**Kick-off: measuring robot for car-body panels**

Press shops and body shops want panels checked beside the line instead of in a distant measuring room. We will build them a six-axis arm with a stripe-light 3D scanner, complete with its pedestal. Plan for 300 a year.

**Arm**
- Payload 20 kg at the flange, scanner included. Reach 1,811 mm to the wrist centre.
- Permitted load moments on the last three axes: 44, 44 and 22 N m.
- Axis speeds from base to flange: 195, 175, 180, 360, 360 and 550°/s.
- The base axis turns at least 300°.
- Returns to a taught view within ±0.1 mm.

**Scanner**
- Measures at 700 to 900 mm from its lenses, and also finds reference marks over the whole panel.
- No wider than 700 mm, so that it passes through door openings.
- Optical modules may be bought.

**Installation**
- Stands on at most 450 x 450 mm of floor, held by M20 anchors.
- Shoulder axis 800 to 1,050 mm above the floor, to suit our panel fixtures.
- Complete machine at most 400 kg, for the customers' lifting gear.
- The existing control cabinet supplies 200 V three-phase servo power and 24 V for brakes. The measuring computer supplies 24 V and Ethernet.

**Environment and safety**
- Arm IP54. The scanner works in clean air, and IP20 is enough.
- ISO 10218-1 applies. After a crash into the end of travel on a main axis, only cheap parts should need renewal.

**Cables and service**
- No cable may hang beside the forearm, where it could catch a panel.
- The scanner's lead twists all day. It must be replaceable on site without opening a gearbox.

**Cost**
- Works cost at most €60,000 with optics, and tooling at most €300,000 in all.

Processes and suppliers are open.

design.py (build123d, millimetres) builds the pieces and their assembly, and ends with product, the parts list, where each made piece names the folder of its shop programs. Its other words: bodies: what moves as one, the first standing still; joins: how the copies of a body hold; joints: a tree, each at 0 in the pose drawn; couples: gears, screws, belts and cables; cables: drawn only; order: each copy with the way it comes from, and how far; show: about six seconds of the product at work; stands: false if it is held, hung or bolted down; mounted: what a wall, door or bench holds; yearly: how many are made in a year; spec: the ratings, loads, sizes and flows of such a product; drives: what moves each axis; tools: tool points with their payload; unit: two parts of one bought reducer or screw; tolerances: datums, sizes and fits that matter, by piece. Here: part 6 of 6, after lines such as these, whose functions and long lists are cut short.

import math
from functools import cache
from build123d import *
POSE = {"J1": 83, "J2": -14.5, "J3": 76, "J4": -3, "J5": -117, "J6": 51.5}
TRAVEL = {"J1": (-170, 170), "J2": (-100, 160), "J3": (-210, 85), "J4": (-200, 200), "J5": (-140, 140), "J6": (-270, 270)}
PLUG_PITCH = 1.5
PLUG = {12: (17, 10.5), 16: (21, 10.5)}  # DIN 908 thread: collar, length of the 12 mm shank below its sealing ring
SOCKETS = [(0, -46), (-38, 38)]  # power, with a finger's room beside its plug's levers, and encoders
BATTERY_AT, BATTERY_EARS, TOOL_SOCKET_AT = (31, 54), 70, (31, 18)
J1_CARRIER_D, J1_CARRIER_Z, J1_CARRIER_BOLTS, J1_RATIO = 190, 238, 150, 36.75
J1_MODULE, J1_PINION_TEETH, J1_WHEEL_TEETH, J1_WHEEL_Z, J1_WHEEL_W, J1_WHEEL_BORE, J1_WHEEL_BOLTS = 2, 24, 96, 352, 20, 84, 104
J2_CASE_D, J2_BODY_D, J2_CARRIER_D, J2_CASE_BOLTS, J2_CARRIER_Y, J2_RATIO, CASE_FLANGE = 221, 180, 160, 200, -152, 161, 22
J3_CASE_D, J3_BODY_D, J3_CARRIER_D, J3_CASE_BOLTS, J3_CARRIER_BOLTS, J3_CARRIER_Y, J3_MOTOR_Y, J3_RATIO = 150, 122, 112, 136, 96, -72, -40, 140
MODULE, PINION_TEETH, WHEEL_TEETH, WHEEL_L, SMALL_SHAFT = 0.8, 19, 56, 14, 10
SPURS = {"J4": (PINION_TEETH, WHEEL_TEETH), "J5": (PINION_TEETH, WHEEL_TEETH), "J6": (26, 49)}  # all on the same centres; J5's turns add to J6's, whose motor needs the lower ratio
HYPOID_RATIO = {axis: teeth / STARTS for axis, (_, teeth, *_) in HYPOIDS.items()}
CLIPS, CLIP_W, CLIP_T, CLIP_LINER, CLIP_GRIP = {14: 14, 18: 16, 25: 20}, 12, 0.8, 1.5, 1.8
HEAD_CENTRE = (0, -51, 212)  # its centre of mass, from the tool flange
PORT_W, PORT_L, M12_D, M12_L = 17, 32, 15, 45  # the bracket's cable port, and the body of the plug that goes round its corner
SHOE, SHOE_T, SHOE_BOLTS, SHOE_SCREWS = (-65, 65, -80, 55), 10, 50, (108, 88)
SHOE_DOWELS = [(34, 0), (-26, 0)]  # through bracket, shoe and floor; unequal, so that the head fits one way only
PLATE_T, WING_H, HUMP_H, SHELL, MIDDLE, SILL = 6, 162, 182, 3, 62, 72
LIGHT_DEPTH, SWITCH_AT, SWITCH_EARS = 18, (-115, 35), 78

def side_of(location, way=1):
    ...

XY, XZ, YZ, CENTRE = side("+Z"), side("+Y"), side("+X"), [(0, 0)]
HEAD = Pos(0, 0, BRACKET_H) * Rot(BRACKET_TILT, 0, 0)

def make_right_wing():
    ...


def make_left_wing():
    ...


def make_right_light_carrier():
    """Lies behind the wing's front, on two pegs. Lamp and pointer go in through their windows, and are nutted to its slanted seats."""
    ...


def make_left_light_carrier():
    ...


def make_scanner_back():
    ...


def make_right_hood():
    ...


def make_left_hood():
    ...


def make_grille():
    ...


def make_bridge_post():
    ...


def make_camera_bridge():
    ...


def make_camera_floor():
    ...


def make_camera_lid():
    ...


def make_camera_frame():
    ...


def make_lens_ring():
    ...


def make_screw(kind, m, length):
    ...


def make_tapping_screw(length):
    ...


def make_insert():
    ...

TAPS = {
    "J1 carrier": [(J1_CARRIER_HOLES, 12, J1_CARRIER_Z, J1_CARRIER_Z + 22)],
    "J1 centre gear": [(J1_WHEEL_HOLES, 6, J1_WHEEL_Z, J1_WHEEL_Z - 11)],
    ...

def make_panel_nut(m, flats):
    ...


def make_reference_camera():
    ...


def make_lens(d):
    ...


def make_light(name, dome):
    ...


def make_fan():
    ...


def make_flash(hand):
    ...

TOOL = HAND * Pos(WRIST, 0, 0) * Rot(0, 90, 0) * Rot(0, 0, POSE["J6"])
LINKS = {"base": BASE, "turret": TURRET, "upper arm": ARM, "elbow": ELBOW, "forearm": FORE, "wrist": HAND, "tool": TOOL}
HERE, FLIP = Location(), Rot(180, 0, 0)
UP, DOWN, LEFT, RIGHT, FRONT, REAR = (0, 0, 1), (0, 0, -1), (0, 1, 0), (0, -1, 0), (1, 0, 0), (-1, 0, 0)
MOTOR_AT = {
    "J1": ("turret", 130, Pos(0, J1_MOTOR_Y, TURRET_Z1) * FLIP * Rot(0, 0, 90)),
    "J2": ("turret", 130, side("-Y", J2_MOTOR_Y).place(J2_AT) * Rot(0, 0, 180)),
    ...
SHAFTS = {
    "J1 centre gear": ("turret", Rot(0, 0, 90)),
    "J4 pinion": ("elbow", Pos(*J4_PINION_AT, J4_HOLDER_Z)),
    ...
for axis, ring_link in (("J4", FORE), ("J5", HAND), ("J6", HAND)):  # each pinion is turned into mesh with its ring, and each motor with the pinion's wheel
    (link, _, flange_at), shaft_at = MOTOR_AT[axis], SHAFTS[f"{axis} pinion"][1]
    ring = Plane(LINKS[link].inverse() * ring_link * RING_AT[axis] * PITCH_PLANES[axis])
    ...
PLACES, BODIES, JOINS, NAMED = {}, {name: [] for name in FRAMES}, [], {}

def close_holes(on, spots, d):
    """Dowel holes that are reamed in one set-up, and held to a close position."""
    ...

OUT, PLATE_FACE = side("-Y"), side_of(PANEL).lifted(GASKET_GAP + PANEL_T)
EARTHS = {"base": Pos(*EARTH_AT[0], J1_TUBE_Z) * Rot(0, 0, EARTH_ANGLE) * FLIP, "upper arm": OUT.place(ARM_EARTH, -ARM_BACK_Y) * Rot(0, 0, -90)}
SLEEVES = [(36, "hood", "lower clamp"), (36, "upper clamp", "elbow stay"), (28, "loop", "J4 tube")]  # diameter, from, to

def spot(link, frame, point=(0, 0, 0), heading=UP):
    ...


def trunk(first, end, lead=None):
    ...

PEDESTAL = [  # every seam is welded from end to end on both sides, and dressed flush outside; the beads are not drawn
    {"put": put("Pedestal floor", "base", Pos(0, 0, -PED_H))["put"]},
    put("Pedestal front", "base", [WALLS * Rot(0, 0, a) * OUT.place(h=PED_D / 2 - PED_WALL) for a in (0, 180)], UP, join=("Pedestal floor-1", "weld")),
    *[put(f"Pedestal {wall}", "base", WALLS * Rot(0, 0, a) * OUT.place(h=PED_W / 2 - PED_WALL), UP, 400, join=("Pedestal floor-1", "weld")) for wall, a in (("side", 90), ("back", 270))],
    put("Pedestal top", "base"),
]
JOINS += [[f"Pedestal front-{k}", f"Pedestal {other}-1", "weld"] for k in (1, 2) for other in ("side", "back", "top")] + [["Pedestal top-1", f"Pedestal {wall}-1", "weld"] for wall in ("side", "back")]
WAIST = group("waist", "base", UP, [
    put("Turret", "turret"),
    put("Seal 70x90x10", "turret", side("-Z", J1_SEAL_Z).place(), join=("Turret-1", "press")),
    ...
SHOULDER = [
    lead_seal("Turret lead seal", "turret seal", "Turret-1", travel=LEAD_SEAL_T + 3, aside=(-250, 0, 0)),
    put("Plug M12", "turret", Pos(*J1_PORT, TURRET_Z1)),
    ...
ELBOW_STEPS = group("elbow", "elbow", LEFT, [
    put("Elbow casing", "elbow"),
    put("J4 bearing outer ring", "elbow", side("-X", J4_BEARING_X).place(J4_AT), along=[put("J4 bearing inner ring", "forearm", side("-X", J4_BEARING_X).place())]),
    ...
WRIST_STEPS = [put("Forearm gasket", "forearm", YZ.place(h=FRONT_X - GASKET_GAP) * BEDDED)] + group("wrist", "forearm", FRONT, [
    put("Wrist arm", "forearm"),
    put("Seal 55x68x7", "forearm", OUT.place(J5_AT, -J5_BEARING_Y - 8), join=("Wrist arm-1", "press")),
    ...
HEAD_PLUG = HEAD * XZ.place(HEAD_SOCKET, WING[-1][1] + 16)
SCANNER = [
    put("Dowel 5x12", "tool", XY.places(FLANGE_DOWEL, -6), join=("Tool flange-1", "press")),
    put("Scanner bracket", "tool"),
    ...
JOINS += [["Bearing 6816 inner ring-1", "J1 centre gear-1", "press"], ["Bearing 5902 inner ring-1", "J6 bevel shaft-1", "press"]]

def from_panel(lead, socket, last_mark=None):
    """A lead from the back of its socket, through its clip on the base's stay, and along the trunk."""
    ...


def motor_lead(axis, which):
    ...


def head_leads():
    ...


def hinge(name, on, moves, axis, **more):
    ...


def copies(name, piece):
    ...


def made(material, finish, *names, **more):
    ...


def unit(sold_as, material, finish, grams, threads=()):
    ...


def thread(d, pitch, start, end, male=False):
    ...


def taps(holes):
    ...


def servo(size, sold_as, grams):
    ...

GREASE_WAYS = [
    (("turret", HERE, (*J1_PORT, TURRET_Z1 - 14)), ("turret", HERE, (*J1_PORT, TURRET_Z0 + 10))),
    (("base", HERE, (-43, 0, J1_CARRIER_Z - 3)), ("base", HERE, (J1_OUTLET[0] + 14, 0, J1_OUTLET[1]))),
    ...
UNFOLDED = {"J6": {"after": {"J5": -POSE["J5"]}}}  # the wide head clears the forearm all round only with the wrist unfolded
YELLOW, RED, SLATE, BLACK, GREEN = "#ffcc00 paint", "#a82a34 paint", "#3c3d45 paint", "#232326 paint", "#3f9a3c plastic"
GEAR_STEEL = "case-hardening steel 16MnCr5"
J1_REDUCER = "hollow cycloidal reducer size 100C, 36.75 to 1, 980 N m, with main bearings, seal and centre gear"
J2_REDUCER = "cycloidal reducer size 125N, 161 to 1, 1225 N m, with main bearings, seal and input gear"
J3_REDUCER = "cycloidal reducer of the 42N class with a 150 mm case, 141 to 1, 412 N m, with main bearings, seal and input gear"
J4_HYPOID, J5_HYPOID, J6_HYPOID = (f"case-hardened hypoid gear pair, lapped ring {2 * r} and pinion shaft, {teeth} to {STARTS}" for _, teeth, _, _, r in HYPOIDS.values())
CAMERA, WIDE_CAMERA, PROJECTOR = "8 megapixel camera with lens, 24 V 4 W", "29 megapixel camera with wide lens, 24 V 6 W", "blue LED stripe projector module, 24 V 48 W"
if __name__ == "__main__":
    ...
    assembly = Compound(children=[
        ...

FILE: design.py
        *copies("Lens ring", make_lens_ring()),  # Lens ring
        *copies("Scanner back", make_scanner_back()),  # Scanner back
        *copies("Button screw M3x10", make_screw("button", 3, 10)),  # Button screw M3x10
        *copies("Right wing", make_right_wing()),  # Right wing
        *copies("Insert M5", make_insert()),  # Insert M5
        *copies("Fan", make_fan()),  # Fan
        *copies("Tapping screw 3.5x32", make_tapping_screw(32)),  # Tapping screw 3.5x32
        *copies("Right light carrier", make_right_light_carrier()),  # Right light carrier
        *copies("Marker lamp", make_light("Marker lamp", 7)),  # Marker lamp
        *copies("Panel nut M30", make_panel_nut(30, 36)),  # Panel nut M30
        *copies("Laser pointer", make_light("Laser pointer", 1)),  # Laser pointer
        *copies("Grille", make_grille()),  # Grille
        *copies("Right hood", make_right_hood()),  # Right hood
        *copies("Button screw M5x12", make_screw("button", 5, 12)),  # Button screw M5x12
        *copies("Left wing", make_left_wing()),  # Left wing
        *copies("Left light carrier", make_left_light_carrier()),  # Left light carrier
        *copies("Left hood", make_left_hood()),  # Left hood
        *copies("Bridge post", make_bridge_post()),  # Bridge post
        *copies("Camera bridge", make_camera_bridge()),  # Camera bridge
        *copies("Camera floor", make_camera_floor()),  # Camera floor
        *copies("Reference lens", make_lens(30)),  # Reference lens
        *copies("Reference camera", make_reference_camera()),  # Reference camera
        *copies("Camera frame", make_camera_frame()),  # Camera frame
        *copies("Right flash", make_flash(1)),  # Right flash
        *copies("Left flash", make_flash(-1)),  # Left flash
        *copies("Camera lid", make_camera_lid()),  # Camera lid
        *copies("Screw M4x70", make_screw("cap", 4, 70)),  # Screw M4x70
        *copies("Screw M6x110", make_screw("cap", 6, 110)),  # Screw M6x110
    ])

product = {
    "name": "Six-axis arm with 3D scanner",
    "yearly": 300,  # measuring robots of this kind, complete with pedestal and scanner
    "pieces": {
        **made("mild steel S235", SLATE, "Pedestal floor", "Pedestal front", "Pedestal side", "Pedestal back", "Pedestal top"),
        **made("cast iron", "#585551 paint", "Base"),
        **made("steel DC01", "#585551 paint", "Connector plate", "Base cover", "Base stay"),
        **made("rubber NBR", "#8d8d90 plastic", "Connector gasket", "Base gasket", "Forearm gasket", "Cover gasket", "Hatch gasket", "Wrist gasket"),
        **made("ductile iron", YELLOW, "Turret"),
        **made("aluminium A356", YELLOW, "Motor guard", "Upper arm", "Elbow casing", "Forearm", "Forearm cover", "Wrist arm", "Wrist cover", "Wrist housing"),
        **made("steel DC01", YELLOW, "Index plate", "Cable cover", "J4 motor shield", "Forearm hatch"),
        **made("mild steel S235", YELLOW, "Turret stay"),
        **made("structural steel S355", YELLOW, "Cable hood", "Cable clamp", "Elbow stay"),
        **made("structural steel S355", "blackened steel", "Holder keeper", "J1 stop dog", "J2 stop pin", "J3 stop pin", "Stop collar"),
        **made("spring steel", "ground steel", "J4 shim", "J5 shim", "J6 shim", "Shim ring 17x24", "Shim ring 15x21", "Shim ring 6x12"),
        **made("ABS", "#ffcc00 plastic", "Connector tray"),
        **made(GEAR_STEEL, "steel", "J1 wheel", "J1 pinion", "Motor pinion", "J6 motor pinion", "Spur wheel", "J6 spur wheel"),
        **made("steel C45", "blackened steel", "J1 cable tube", "J4 cable tube", "J5 hub", "J6 retainer", "Tool flange"),
        **made("aluminium 6061-T6", "aluminium", "Rear plate", "J4 pinion holder", "Wrist pinion holder", "J4 gearbox", "Camera mount", "Lens ring"),
        **made("aluminium 6063-T6", "aluminium", "Optical beam", "Bridge post"),
        **made("aluminium 6061-T6", BLACK, "Scanner bracket", "Scanner shoe", "Camera bridge"),
        **made("aluminium 5052-H32", BLACK, "Scanner floor", "Scanner front", "Scanner back"),
        **made("aluminium 6061-T6", RED, "Camera floor", "Camera lid"),
        **made("ABS", "#232326 plastic", "Right wing", "Left wing", "Camera frame"),
        **made("ABS", "#a82a34 plastic", "Right hood", "Left hood", "Grille"),
        **made("FR4", "green plastic", "Driver board"),
        **made("PA12", "black plastic", "Right light carrier", "Left light carrier"),
        **servo(130, "AC servo motor 200 V 2.7 kW, 8.6 N m at 3000 rpm, 5000 rpm at most, with shaft seal, thermal protector, 24 V spring brake and absolute encoder", 12000),
        **servo(90, "AC servo motor 200 V 1.2 kW, 3.8 N m at 3000 rpm, 5000 rpm at most, with shaft seal, thermal protector, 24 V spring brake and absolute encoder", 5200),
        **servo(60, "AC servo motor 200 V 0.4 kW, 1.27 N m at 3000 rpm, 6000 rpm at most, with shaft seal, thermal protector, 24 V spring brake and absolute encoder", 1600),
        "J1 case": unit(J1_REDUCER, "steel", "black paint", 9000),
        "J1 carrier": unit(J1_REDUCER, "steel", "blackened steel", 10500, taps(TAPS["J1 carrier"])),
        "J1 centre gear": unit(J1_REDUCER, "steel", "steel", 1600, taps(TAPS["J1 centre gear"])),
        "J2 case": unit(J2_REDUCER, "steel", "black paint", 5200),
        "J2 carrier": unit(J2_REDUCER, "steel", "steel", 8700, taps(TAPS["J2 carrier"])),
        "J2 input gear": unit(J2_REDUCER, "steel", "steel", 620),
        "J3 case": unit(J3_REDUCER, "steel", "black paint", 2400),
        "J3 carrier": unit(J3_REDUCER, "steel", "blackened steel", 3900, taps(TAPS["J3 carrier"])),
        "J3 input gear": unit(J3_REDUCER, "steel", "steel", 220),
        "J4 ring gear": unit(J4_HYPOID, GEAR_STEEL, "steel", 1460),
        "J5 ring gear": unit(J5_HYPOID, GEAR_STEEL, "steel", 280),
        "J6 ring gear": unit(J6_HYPOID, GEAR_STEEL, "steel", 210),
        "J4 hypoid pinion": unit(J4_HYPOID, GEAR_STEEL, "steel", 170, taps([(CENTRE, 4, 1 - WHEEL_L, 11 - WHEEL_L)])),
        "J5 hypoid pinion": unit(J5_HYPOID, GEAR_STEEL, "steel", 345, taps([(CENTRE, 4, 1 - WHEEL_L, 11 - WHEEL_L)])),
        "J6 hypoid pinion": unit(J6_HYPOID, GEAR_STEEL, "steel", 355, taps([(CENTRE, 4, 1 - WHEEL_L, 11 - WHEEL_L)])),
        "J6 bevel shaft": unit("ground mitre gear on its shaft, module 2, 43 teeth", GEAR_STEEL, "steel", 370, taps(TAPS["J6 bevel shaft"])),
        "J6 bevel wheel": unit("ground hollow mitre gear, module 2, 43 teeth", GEAR_STEEL, "steel", 810, taps(TAPS["J6 bevel wheel"])),
        "J4 bearing outer ring": unit("bolted crossed roller bearing 80 x 165 x 22, static 50.9 kN", "bearing steel", "ground steel", 1550),
        "J4 bearing inner ring": unit("bolted crossed roller bearing 80 x 165 x 22, static 50.9 kN", "bearing steel", "ground steel", 1050),
        "J5 bearing outer ring": unit("bolted crossed roller bearing 35 x 95 x 15, static 22.3 kN", "bearing steel", "ground steel", 371),
        "J5 bearing inner ring": unit("bolted crossed roller bearing 35 x 95 x 15, static 22.3 kN", "bearing steel", "ground steel", 249),
        "J6 bearing outer ring": unit("crossed roller bearing 70 x 100 x 13, 27.7 kN", "bearing steel", "ground steel", 190),
        "J6 bearing inner ring": unit("crossed roller bearing 70 x 100 x 13, 27.7 kN", "bearing steel", "ground steel", 160),
        "Bearing 5902 outer ring": unit("needle roller and angular contact bearing NKIA 5902, 15 x 28 x 18, static 13.6 kN radial, 2.4 kN axial", "bearing steel", "ground steel", 33),
        "Bearing 5902 inner ring": unit("needle roller and angular contact bearing NKIA 5902, 15 x 28 x 18, static 13.6 kN radial, 2.4 kN axial", "bearing steel", "ground steel", 18),
        "Bearing 6816 outer ring": unit("thin section ball bearing 6816, 80 x 100 x 10", "bearing steel", "ground steel", 100),
        "Bearing 6816 inner ring": unit("thin section ball bearing 6816, 80 x 100 x 10", "bearing steel", "ground steel", 55),
        "Thrust bearing cup": unit("needle roller and thrust ball bearing NKX 17, 17 x 26 x 25, static 15 kN radial, 18 kN axial", "bearing steel", "ground steel", 43),
        "Thrust bearing washer": unit("needle roller and thrust ball bearing NKX 17, 17 x 26 x 25, static 15 kN radial, 18 kN axial", "bearing steel", "ground steel", 10),
        "Needle bearing": unit("drawn cup needle bearing HK1512, 15 x 21 x 12", "bearing steel", "steel", 11),
        "Tail bearing": unit("drawn cup needle bearing HK1212, 12 x 18 x 12", "bearing steel", "steel", 9),
        "Bolt M16x40": {"bought": "ISO4017 M16x40", "finish": "blackened steel"},
        "Button screw M3x10": {"bought": "ISO7380 M3x10", "finish": "blackened steel"},
        "Button screw M4x8": {"bought": "ISO7380 M4x8", "finish": "blackened steel"},
        "Button screw M4x12": {"bought": "ISO7380 M4x12", "finish": "blackened steel"},
        "Button screw M5x10": {"bought": "ISO7380 M5x10", "finish": "blackened steel"},
        "Button screw M5x12": {"bought": "ISO7380 M5x12", "finish": "blackened steel"},
        "Button screw M5x16": {"bought": "ISO7380 M5x16", "finish": "blackened steel"},
        "Button screw M6x16": {"bought": "ISO7380 M6x16", "finish": "blackened steel"},
        "Dowel 4x16": unit("hardened dowel pin ISO 8734 4x16", "steel", "ground steel", 1.6),
        "Dowel 5x12": {"bought": "ISO2338 5x12"},
        "Dowel 6x20": {"bought": "ISO2338 6x20"},
        "Dowel 8x30": {"bought": "ISO2338 8x30"},
        "Spring pin 4x16": unit("coiled spring pin ISO 8748 4x16, heavy duty, 13.5 kN", "spring steel", "blackened steel", 1.2),
        "Spring pin 5x12": unit("coiled spring pin ISO 8748 5x12, heavy duty, 20 kN", "spring steel", "blackened steel", 1.4),
        "Spring pin 6x20": unit("coiled spring pin ISO 8748 6x20, heavy duty, 30 kN", "spring steel", "blackened steel", 3.3),
        "Spring pin 10x30": unit("coiled spring pin ISO 8748 10x30, heavy duty, 84 kN", "spring steel", "blackened steel", 14),
        "Key for 10": unit("parallel key DIN 6885 A 3x3x10", "steel", "steel", 0.7),
        "Key for 16": unit("parallel key DIN 6885 A 5x5x20", "steel", "steel", 3.8),
        "Key for 24": unit("parallel key DIN 6885 A 8x7x32", "steel", "steel", 13.4),
        "Motor plug M10": unit("keyed circular encoder plug M10x1, 30 V 2 A, IP67", "PA6-GF30", "black plastic", 20, [thread(10, 1, (0, 0, 0), (0, 0, -8), True)]),
        "Motor plug M12": unit("keyed circular power plug M12x1, 630 V 8 A, IP67", "PA6-GF30", "black plastic", 24, [thread(12, 1, (0, 0, 0), (0, 0, -8), True)]),
        "Motor plug M16": unit("keyed circular power plug M16x1, 630 V 20 A, IP67", "PA6-GF30", "black plastic", 32, [thread(16, 1, (0, 0, 0), (0, 0, -8), True)]),
        "Motor plug M23": unit("keyed circular power plug M23x1, 630 V 36 A, IP67", "PA6-GF30", "black plastic", 70, [thread(23, 1, (0, 0, 0), (0, 0, -8), True)]),
        "O-ring 32x1.5": {"bought": "ORING 32x1.5", "material": "rubber NBR", "finish": "black rubber"},
        "O-ring 50x1.5": {"bought": "ORING 50x1.5", "material": "rubber NBR", "finish": "black rubber"},
        "O-ring 50x2": {"bought": "ORING 50x2", "material": "rubber NBR", "finish": "black rubber"},
        "O-ring 70x2": {"bought": "ORING 70x2", "material": "rubber NBR", "finish": "black rubber"},
        "O-ring 96x1": {"bought": "ORING 96x1", "material": "rubber NBR", "finish": "black rubber"},
        "O-ring 96x2": {"bought": "ORING 96x2", "material": "rubber NBR", "finish": "black rubber"},
        "O-ring 100x1": {"bought": "ORING 100x1", "material": "rubber NBR", "finish": "black rubber"},
        "O-ring 110x2": {"bought": "ORING 110x2", "material": "rubber NBR", "finish": "black rubber"},
        "O-ring 122x1.5": {"bought": "ORING 122x1.5", "material": "rubber NBR", "finish": "black rubber"},
        "O-ring 176x1.5": {"bought": "ORING 176x1.5", "material": "rubber NBR", "finish": "black rubber"},
        "O-ring 180x2": {"bought": "ORING 180x2", "material": "rubber NBR", "finish": "black rubber"},
        "O-ring 204x2": {"bought": "ORING 204x2", "material": "rubber NBR", "finish": "black rubber"},
        "Plug M12": unit("screw plug DIN908 M12x1.5 with sealing ring", "steel", "blackened steel", 12, [thread(12, PLUG_PITCH, (0, 0, 0), (0, 0, -PLUG[12][1]), True)]),
        "Plug M16": unit("screw plug DIN908 M16x1.5 with sealing ring", "steel", "blackened steel", 18, [thread(16, PLUG_PITCH, (0, 0, 0), (0, 0, -PLUG[16][1]), True)]),
        "Screw M3x6": {"bought": "ISO4762 M3x6", "finish": "blackened steel"},
        "Screw M4x12": {"bought": "ISO4762 M4x12", "finish": "blackened steel"},
        "Screw M4x16": {"bought": "ISO4762 M4x16", "finish": "blackened steel"},
        "Screw M4x20": {"bought": "ISO4762 M4x20", "finish": "blackened steel"},
        "Screw M4x25": {"bought": "ISO4762 M4x25", "finish": "blackened steel"},
        "Screw M4x30": {"bought": "ISO4762 M4x30", "finish": "blackened steel"},
        "Screw M4x40": {"bought": "ISO4762 M4x40", "finish": "blackened steel"},
        "Screw M4x70": {"bought": "ISO4762 M4x70", "finish": "blackened steel"},
        "Screw M5x8": {"bought": "ISO4762 M5x8", "finish": "blackened steel"},
        "Screw M5x10": {"bought": "ISO4762 M5x10", "finish": "blackened steel"},
        "Screw M5x12": {"bought": "ISO4762 M5x12", "finish": "blackened steel"},
        "Screw M5x16": {"bought": "ISO4762 M5x16", "finish": "blackened steel"},
        "Screw M5x20": {"bought": "ISO4762 M5x20", "finish": "blackened steel"},
        "Screw M5x25": {"bought": "ISO4762 M5x25", "finish": "blackened steel"},
        "Screw M5x40": {"bought": "ISO4762 M5x40", "finish": "blackened steel"},
        "Screw M5x60": {"bought": "ISO4762 M5x60", "finish": "blackened steel"},
        "Screw M5x80": {"bought": "ISO4762 M5x80", "finish": "blackened steel"},
        "Screw M6x12": {"bought": "ISO4762 M6x12", "finish": "blackened steel"},
        "Screw M6x16": {"bought": "ISO4762 M6x16", "finish": "blackened steel"},
        "Screw M6x20": {"bought": "ISO4762 M6x20", "finish": "blackened steel"},
        "Screw M6x25": {"bought": "ISO4762 M6x25", "finish": "blackened steel"},
        "Screw M6x30": {"bought": "ISO4762 M6x30", "finish": "blackened steel"},
        "Screw M6x70": {"bought": "ISO4762 M6x70", "finish": "blackened steel"},
        "Screw M6x110": {"bought": "ISO4762 M6x110", "finish": "blackened steel"},
        "Screw M8x12": {"bought": "ISO4762 M8x12", "finish": "blackened steel"},
        "Screw M8x25": {"bought": "ISO4762 M8x25", "finish": "blackened steel"},
        "Screw M8x30": {"bought": "ISO4762 M8x30", "finish": "blackened steel"},
        "Screw M8x35": {"bought": "ISO4762 M8x35 12.9", "finish": "blackened steel"},
        "Screw M8x40": {"bought": "ISO4762 M8x40", "finish": "blackened steel"},
        "Screw M10x30": {"bought": "ISO4762 M10x30", "finish": "blackened steel"},
        "Screw M10x40": {"bought": "ISO4762 M10x40", "finish": "blackened steel"},
        "Screw M12x35": {"bought": "ISO4762 M12x35 12.9", "finish": "blackened steel"},
        "Screw M12x40": {"bought": "ISO4762 M12x40", "finish": "blackened steel"},
        "Set screw M4x5": {"bought": "ISO4026 M4x5", "finish": "blackened steel"},
        "Seal 12x20x4": unit("rotary shaft seal 12 x 20 x 4, type A, nbr", "rubber", "black rubber", 2),
        "Seal 28x40x7": unit("rotary shaft seal 28 x 40 x 7, type A, nbr", "rubber", "black rubber", 10),
        "Seal 40x62x7": unit("rotary shaft seal 40 x 62 x 7, type A, nbr", "rubber", "black rubber", 27),
        "Seal 55x68x7": unit("rotary shaft seal 55 x 68 x 7, type A, nbr", "rubber", "black rubber", 19),
        "Seal 60x80x8": unit("rotary shaft seal 60 x 80 x 8, type A, nbr", "rubber", "black rubber", 38),
        "Seal 70x90x10": unit("rotary shaft seal 70 x 90 x 10, type A, nbr", "rubber", "black rubber", 54),
        "Seal 80x95x7": unit("rotary shaft seal 80 x 95 x 7, type A, nbr", "rubber", "black rubber", 31),
        "Seal 110x130x12": unit("rotary shaft seal 110 x 130 x 12, type A, nbr", "rubber", "black rubber", 98),
        "Tapping screw 3.5x32": {"bought": "TAPPING 3.5x32", "finish": "blackened steel"},
        "Taper plug": unit("taper screw plug DIN906 M12x1.5", "steel", "blackened steel", 7, [thread(12, PLUG_PITCH, (0, 0, 0), (0, 0, -10), True)]),
        "Grooved pin": unit("grooved pin ISO 8745 8x32, grooved half in the base", "steel", "steel", 12.5),
        "Washer M4": unit("shaft end washer 4.3 x 15 x 2.5", "steel", "steel", 3.2),
        "Washer M6": unit("shaft end washer 6.4 x 30 x 4", "steel", "steel", 21),
        "Washer M8": unit("hardened washer 8.4 x 16 x 1.6, 300 HV", "steel", "blackened steel", 1.8),
        "Power socket": unit("keyed heavy-duty modular panel socket size 16B, 9 poles 40 A, 24 poles 10 A, 250 V, two earth terminals 6 mm2, with flange gasket, IP65", "aluminium", "grey paint", 260),
        "Base socket": unit("keyed flange socket MIL-DTL-5015 size 28, 37 poles, 500 V, with flange gasket, IP65", "aluminium", "black paint", 90),
        "Battery box": unit("sealed battery box with flange gasket, screwed lid, resettable fuse and four alkaline AA cells, 6 V", "ABS", "black plastic", 125),
        "Scanner socket": unit("keyed hybrid panel socket M12, 24 V 6 A and Ethernet, IP67", "brass", "steel", 16, [thread(12, 1, (0, 0, 0), (0, 0, -10), True), thread(12, 1, (0, 0, 16), (0, 0, 7))]),
        "Scanner coupling": unit("keyed hybrid cable socket M12, 24 V 6 A and Ethernet, IP67", "PA6-GF30", "black plastic", 20, [thread(12, 1, (0, 0, 0), (0, 0, 9))]),
        "Scanner plug": unit("keyed hybrid cable plug M12, 24 V 6 A and Ethernet, IP67", "PA6-GF30", "black plastic", 20, [thread(12, 1, (0, 0, 0), (0, 0, -8), True)]),
        **{f"Clip {bore} {part}": unit(f"rubber-lined steel P-clip {bore} x {CLIP_W} with long legs, M5 hole {CLIPS[bore]} from its axis", material, finish, grams * bore)
           for bore in CLIPS for part, material, finish, grams in (("band", "steel", "zinc steel", 0.4), ("liner", "rubber", "black rubber", 0.1))},
        "Turret lead seal": unit("split cable sealing insert with flange, for a 76 mm hole and 14 leads, nbr, IP54", "rubber", "black rubber", 72),
        "Rear lead seal": unit("split cable sealing insert with flange, for a 54 mm hole and 5 leads, nbr, IP54", "rubber", "black rubber", 40),
        "Front lead seal": unit("split cable sealing insert for a 54 mm hole and one lead, nbr, IP54", "rubber", "black rubber", 33),
        "Cable bush 14": unit("rubber cable grommet for a 14 mm hole", "rubber", "black rubber", 0.6),
        "Cable bush 17": unit("split rubber cable grommet for a 17 x 32 slot", "rubber", "black rubber", 4.5),
        "Panel nut M12": unit("panel nut M12x1", "brass", "steel", 4, [thread(12, 1, (0, 0, 0), (0, 0, 4))]),
        "Panel nut M30": unit("panel nut M30x1.5", "PA6-GF30", "black plastic", 2, [thread(30, 1.5, (0, 0, 0), (0, 0, 4))]),
        "Insert M5": {"bought": "INSERT M5x8"},
        "Earth lug": unit("bare ring terminal 6 mm2, M5", "copper", "tin", 2.2),
        "Wear sleeve": unit("stainless wear sleeve for a seal on a 110 mm shaft", "stainless steel 304", "steel", 12),
        "Network switch": unit("five-port gigabit Ethernet module, 24 V 3 W", "aluminium", "black paint", 110),
        "Board post": unit("hexagon standoff M3x10, male-female", "brass", "brass", 2, [thread(3, 0.5, (0, 0, 0), (0, 0, -5), True), thread(3, 0.5, (0, 0, 10), (0, 0, 4))]),
        "Projector": unit(PROJECTOR, "aluminium", "black paint", 2600),
        "Projector lens": unit(PROJECTOR, "glass", "#2a48ff plastic", 15),
        "Measuring camera": unit(CAMERA, "aluminium", "black paint", 380, taps(TAPS["Measuring camera"])),
        "Camera lens": unit(CAMERA, "glass", "#b9c08a plastic", 7),
        "Reference camera": unit(WIDE_CAMERA, "aluminium", "black paint", 750, taps(TAPS["Reference camera"])),
        "Reference lens": unit(WIDE_CAMERA, "glass", "#10141c plastic", 6),
        "Marker lamp": unit("LED spot lamp M30x1.5, 24 V 2 W", "PC", "#c9cf96 plastic", 25, [thread(30, 1.5, (0, 0, 0), (0, 0, -LIGHT_DEPTH), True)]),
        "Laser pointer": unit("laser pointer module M12x1 with 2 degrees of beam adjustment, class 2, 24 V 0.3 W", "brass", "black paint", 14, [thread(12, 1, (0, 0, 0), (0, 0, -LIGHT_DEPTH), True)]),
        "Fan": unit("axial fan 60 x 60 x 25 with closed corners, 24 V 2 W, 38 m3/h", "PBT-GF30", "black plastic", 64),
        "Right flash": unit("LED flash panel, right hand, 24 V 3 W", "PC", "#b89a58 plastic", 30),
        "Left flash": unit("LED flash panel, left hand, 24 V 3 W", "PC", "#b89a58 plastic", 30),
    },
    "bodies": BODIES,
    # Screws into metal have threadlocker, and the bolted faces of the wrist's rings and shims are bedded in sealant; neither is drawn
    "joins": JOINS,
    "tolerances": {
        "Scanner bracket": {"features": close_holes(side_of(HEAD).lifted(-SHOE_T), SHOE_DOWELS, 8)},
        "Scanner shoe": {"features": close_holes(XY, SHOE_DOWELS, 8)},
        "Scanner floor": {"features": close_holes(XY.lifted(PLATE_T), SHOE_DOWELS, 8)},
        # These pairs are screwed together on the bench, finish-reamed through the open holes of hub and mounts, and marked
        "together": [["Wrist housing", "J5 hub"], ["Optical beam", "Camera mount"]],
    },
    # J5 and J6 have the ranges that hold with a lead through the wrist; the controller's interference check keeps the wide head off the forearm beyond 110 degrees of J5.
    "joints": [
        *[hinge(name, on, moves, axis, range=[limit - POSE[name] for limit in TRAVEL[name]], **UNFOLDED.get(name, {}))
          for name, on, moves, axis in zip(POSE, LINKS, list(LINKS)[1:], (UP, LEFT, LEFT, FRONT, LEFT, UP))],
        *[hinge(name, link, name, UP) for name, (link, _) in SHAFTS.items()],
    ],
    "couples": [
        {"follows": "J1 centre gear", "drive": "J1", "ratio": -J1_RATIO, "between": ["J1 centre gear-1", "J1 carrier-1"], "unit": True},
        {"follows": "J1 rotor", "drive": "J1 centre gear", "ratio": J1_WHEEL_TEETH / J1_PINION_TEETH, "between": ["J1 pinion-1", "J1 wheel-1"]},
        {"follows": "J2 rotor", "drive": "J2", "ratio": -J2_RATIO, "between": ["J2 input gear-1", "J2 carrier-1"], "unit": True},
        {"follows": "J3 rotor", "drive": "J3", "ratio": -J3_RATIO, "between": ["J3 input gear-1", "J3 carrier-1"], "unit": True},
        {"follows": "J4 pinion", "drive": "J4", "ratio": HYPOID_RATIO["J4"], "between": ["J4 hypoid pinion-1", "J4 ring gear-1"]},
        {"follows": "J5 pinion", "drive": "J5", "ratio": HYPOID_RATIO["J5"], "between": ["J5 hypoid pinion-1", "J5 ring gear-1"]},
        {"follows": "J6 cross shaft", "drive": "J6", "ratio": -1, "between": ["J6 bevel shaft-1", "J6 bevel wheel-1"]},
        {"follows": "J6 pinion", "drive": "J6 cross shaft", "ratio": HYPOID_RATIO["J6"], "between": ["J6 hypoid pinion-1", "J6 ring gear-1"]},
        *[{"follows": f"{axis} rotor", "drive": f"{axis} pinion", "ratio": -wheel / pinion, "between": [NAMED[f"{axis} motor gear"], NAMED[f"{axis} wheel"]]} for axis, (pinion, wheel) in SPURS.items()],
    ],

    # Rated: motor torque x ratio x efficiency (0.8 cycloidal, 0.65 for spur and hypoid pair together at a friction of 0.08), or the reducer's rating if that is less.
    # The two-start hypoid pairs can be driven backward, so the brakes slip in an emergency stop and the teeth do not wedge.
    # Stretched out with 20 kg on the flange, J2 holds about 1040 N m and J3 about 390; the rest of the peak is for speeding up.
    "drives": [
        {"joint": axis, "by": [NAMED[f"{axis} stator"], NAMED[f"{axis} rotor"]], "rated": rated, "peak": peak, "speed": speed, "brake": True, **({"with": "J5"} if axis == "J6" else {})}
        for axis, rated, peak, speed in [("J1", 980, 2450, 195), ("J2", 1100, 2750, 175), ("J3", 412, 1030, 180), ("J4", 74, 185, 360), ("J5", 74, 185, 360), ("J6", 29, 58, 550)]
    ],
    "tools": [{"on": "Tool flange-1", "at": list(TOOL.position), "payload_kg": 20}],
    "order": PEDESTAL + WAIST + SHOULDER + ELBOW_STEPS + WRIST_STEPS + SCANNER,
    # The controller's cabinet is left out. Its two-channel stop circuit cuts the 200 V and the brakes' 24 V, so all six brakes close.
    # 200 V three-phase, from the six-axis amplifier, through Power socket-1: J1 and J2 12 A (36 A peak, 2.5 mm2) and J3 6 A (18 A, 1.5 mm2) on its nine 40 A contacts,
    # J4 to J6 2.6 A (8 A, 0.75 mm2) on nine of its 10 A contacts. No power plug fits an encoder socket.
    # 24 V 3.5 A, from the amplifier's brake outputs, through twelve more of the 10 A contacts: each motor's power lead has U, V, W, earth and the two brake cores.
    # 5 V 1.8 A, from the servo card, through Base socket-1: each encoder lead has 5 V, 0 V, a data pair and 6 V from the battery box.
    # Earth, 6 mm2, from one earth terminal of Power socket-1 to the base's own screw; from the other a lead earths the upper arm, and the motors' earth cores the other links.
    # 24 V 6 A (3.3 A drawn) and Ethernet, from the measuring computer's rack, through Scanner socket-1 and the two green leads to Scanner socket-2.
    # They are coupled under the forearm's hatch; the one through the wrist has a plug at each end, and is renewed by itself.
    # From there the driver board, behind its 5 A fuse, feeds projector, cameras, network switch and fans, and switches lamps, pointers and flashes on the projector's trigger.
    # The network switch carries the cameras' frames and timing. Leads that leave one socket share its plug.
    # Clips hold the harness in the base and on both sides of J4. Between them, cable ties hold it at the slots of hood, stays and clamps; they are not drawn
    "cables": [
        *[motor_lead(axis, which) for axis in MOTOR_AT for which in (0, 1)],
        {"d": 8, "finish": GREEN, "through": from_panel("scanner", TOOL_SOCKET_AT, "coupling")},
        {"d": 8, "finish": GREEN, "through": [*trunk("plug", "bracket"), spot("tool", HEAD, (0, 262, -15), UP), spot("tool", HEAD_PLUG, (0, 0, M12_L), DOWN)]},
        {"d": 4, "finish": "black rubber", "through": [spot("base", PLATE_FACE.place(BATTERY_AT), heading=DOWN), spot("base", PLATE_FACE.place(), (0, BATTERY_AT[1], -38), REAR), spot("base", PLATE_FACE.place(SOCKETS[1]), (0, 14, -16))]},
        {"d": 5, "finish": "black rubber", "through": [spot("base", PLATE_FACE.place(SOCKETS[0]), (-36, 0, -16), DOWN), spot("base", HERE, (-70, 85, 90), (0.7, 0.6, 0.6)), spot("base", EARTHS["base"], (36, 0, 24), DOWN),
                                                       spot("base", EARTHS["base"], (16, 0, 2.8), REAR)]},
        {"d": 4, "finish": "black rubber", "through": [*from_panel("earth", SOCKETS[0]), spot("upper arm", EARTHS["upper arm"], (16, 0, 2.8), REAR)]},
        *[{"d": d, "finish": "black rubber", "through": trunk(first, end)} for d, first, end in SLEEVES],
        *head_leads(),
    ],
    "show": [
        {"move": {"J2": 68, "J3": -82, "J4": 12, "J5": 10, "J6": -8}, "seconds": 1.4},
        {"light": True, "seconds": 0.4},
        {"move": {"J1": -55, "J2": 45, "J3": -60, "J4": -60, "J5": 60, "J6": 30}, "seconds": 1.3},
        {"light": True, "seconds": 0.4},
        {"move": {"J1": 25, "J2": 30, "J3": -85, "J4": 30, "J5": 150, "J6": 40}, "seconds": 1.5},
        {"light": True, "seconds": 0.4},
        {"move": {"J1": 0, "J2": 0, "J3": 0, "J4": 0, "J5": 0, "J6": 0}, "seconds": 1.5},
    ],
    "stands": False,
    "mounted": ["Pedestal floor-1"],
    "spec": {
        "grams": 250000 + 74000 + 14000,
        "volts": 200,
        "watts": 1000,
        "ip": 54,  # the arm's; the fan-cooled head is IP20
        "flows": [{"of": "grease", "bar": 0.3, "in": spot(*start)[1], "out": spot(*end)[1]} for start, end in GREASE_WAYS],
        "loads": [{"on": "Tool flange-1", "newtons": 200, "way": DOWN, "at": list(TOOL.position)}, {"on": "Scanner shoe-1", "newtons": 140, "way": DOWN, "at": spot("tool", HERE, HEAD_CENTRE)[1]},
                  *[{"joint": axis, "newton_metres": moment} for axis, moment in (("J4", 44), ("J5", 44), ("J6", 22))]],
    },
}
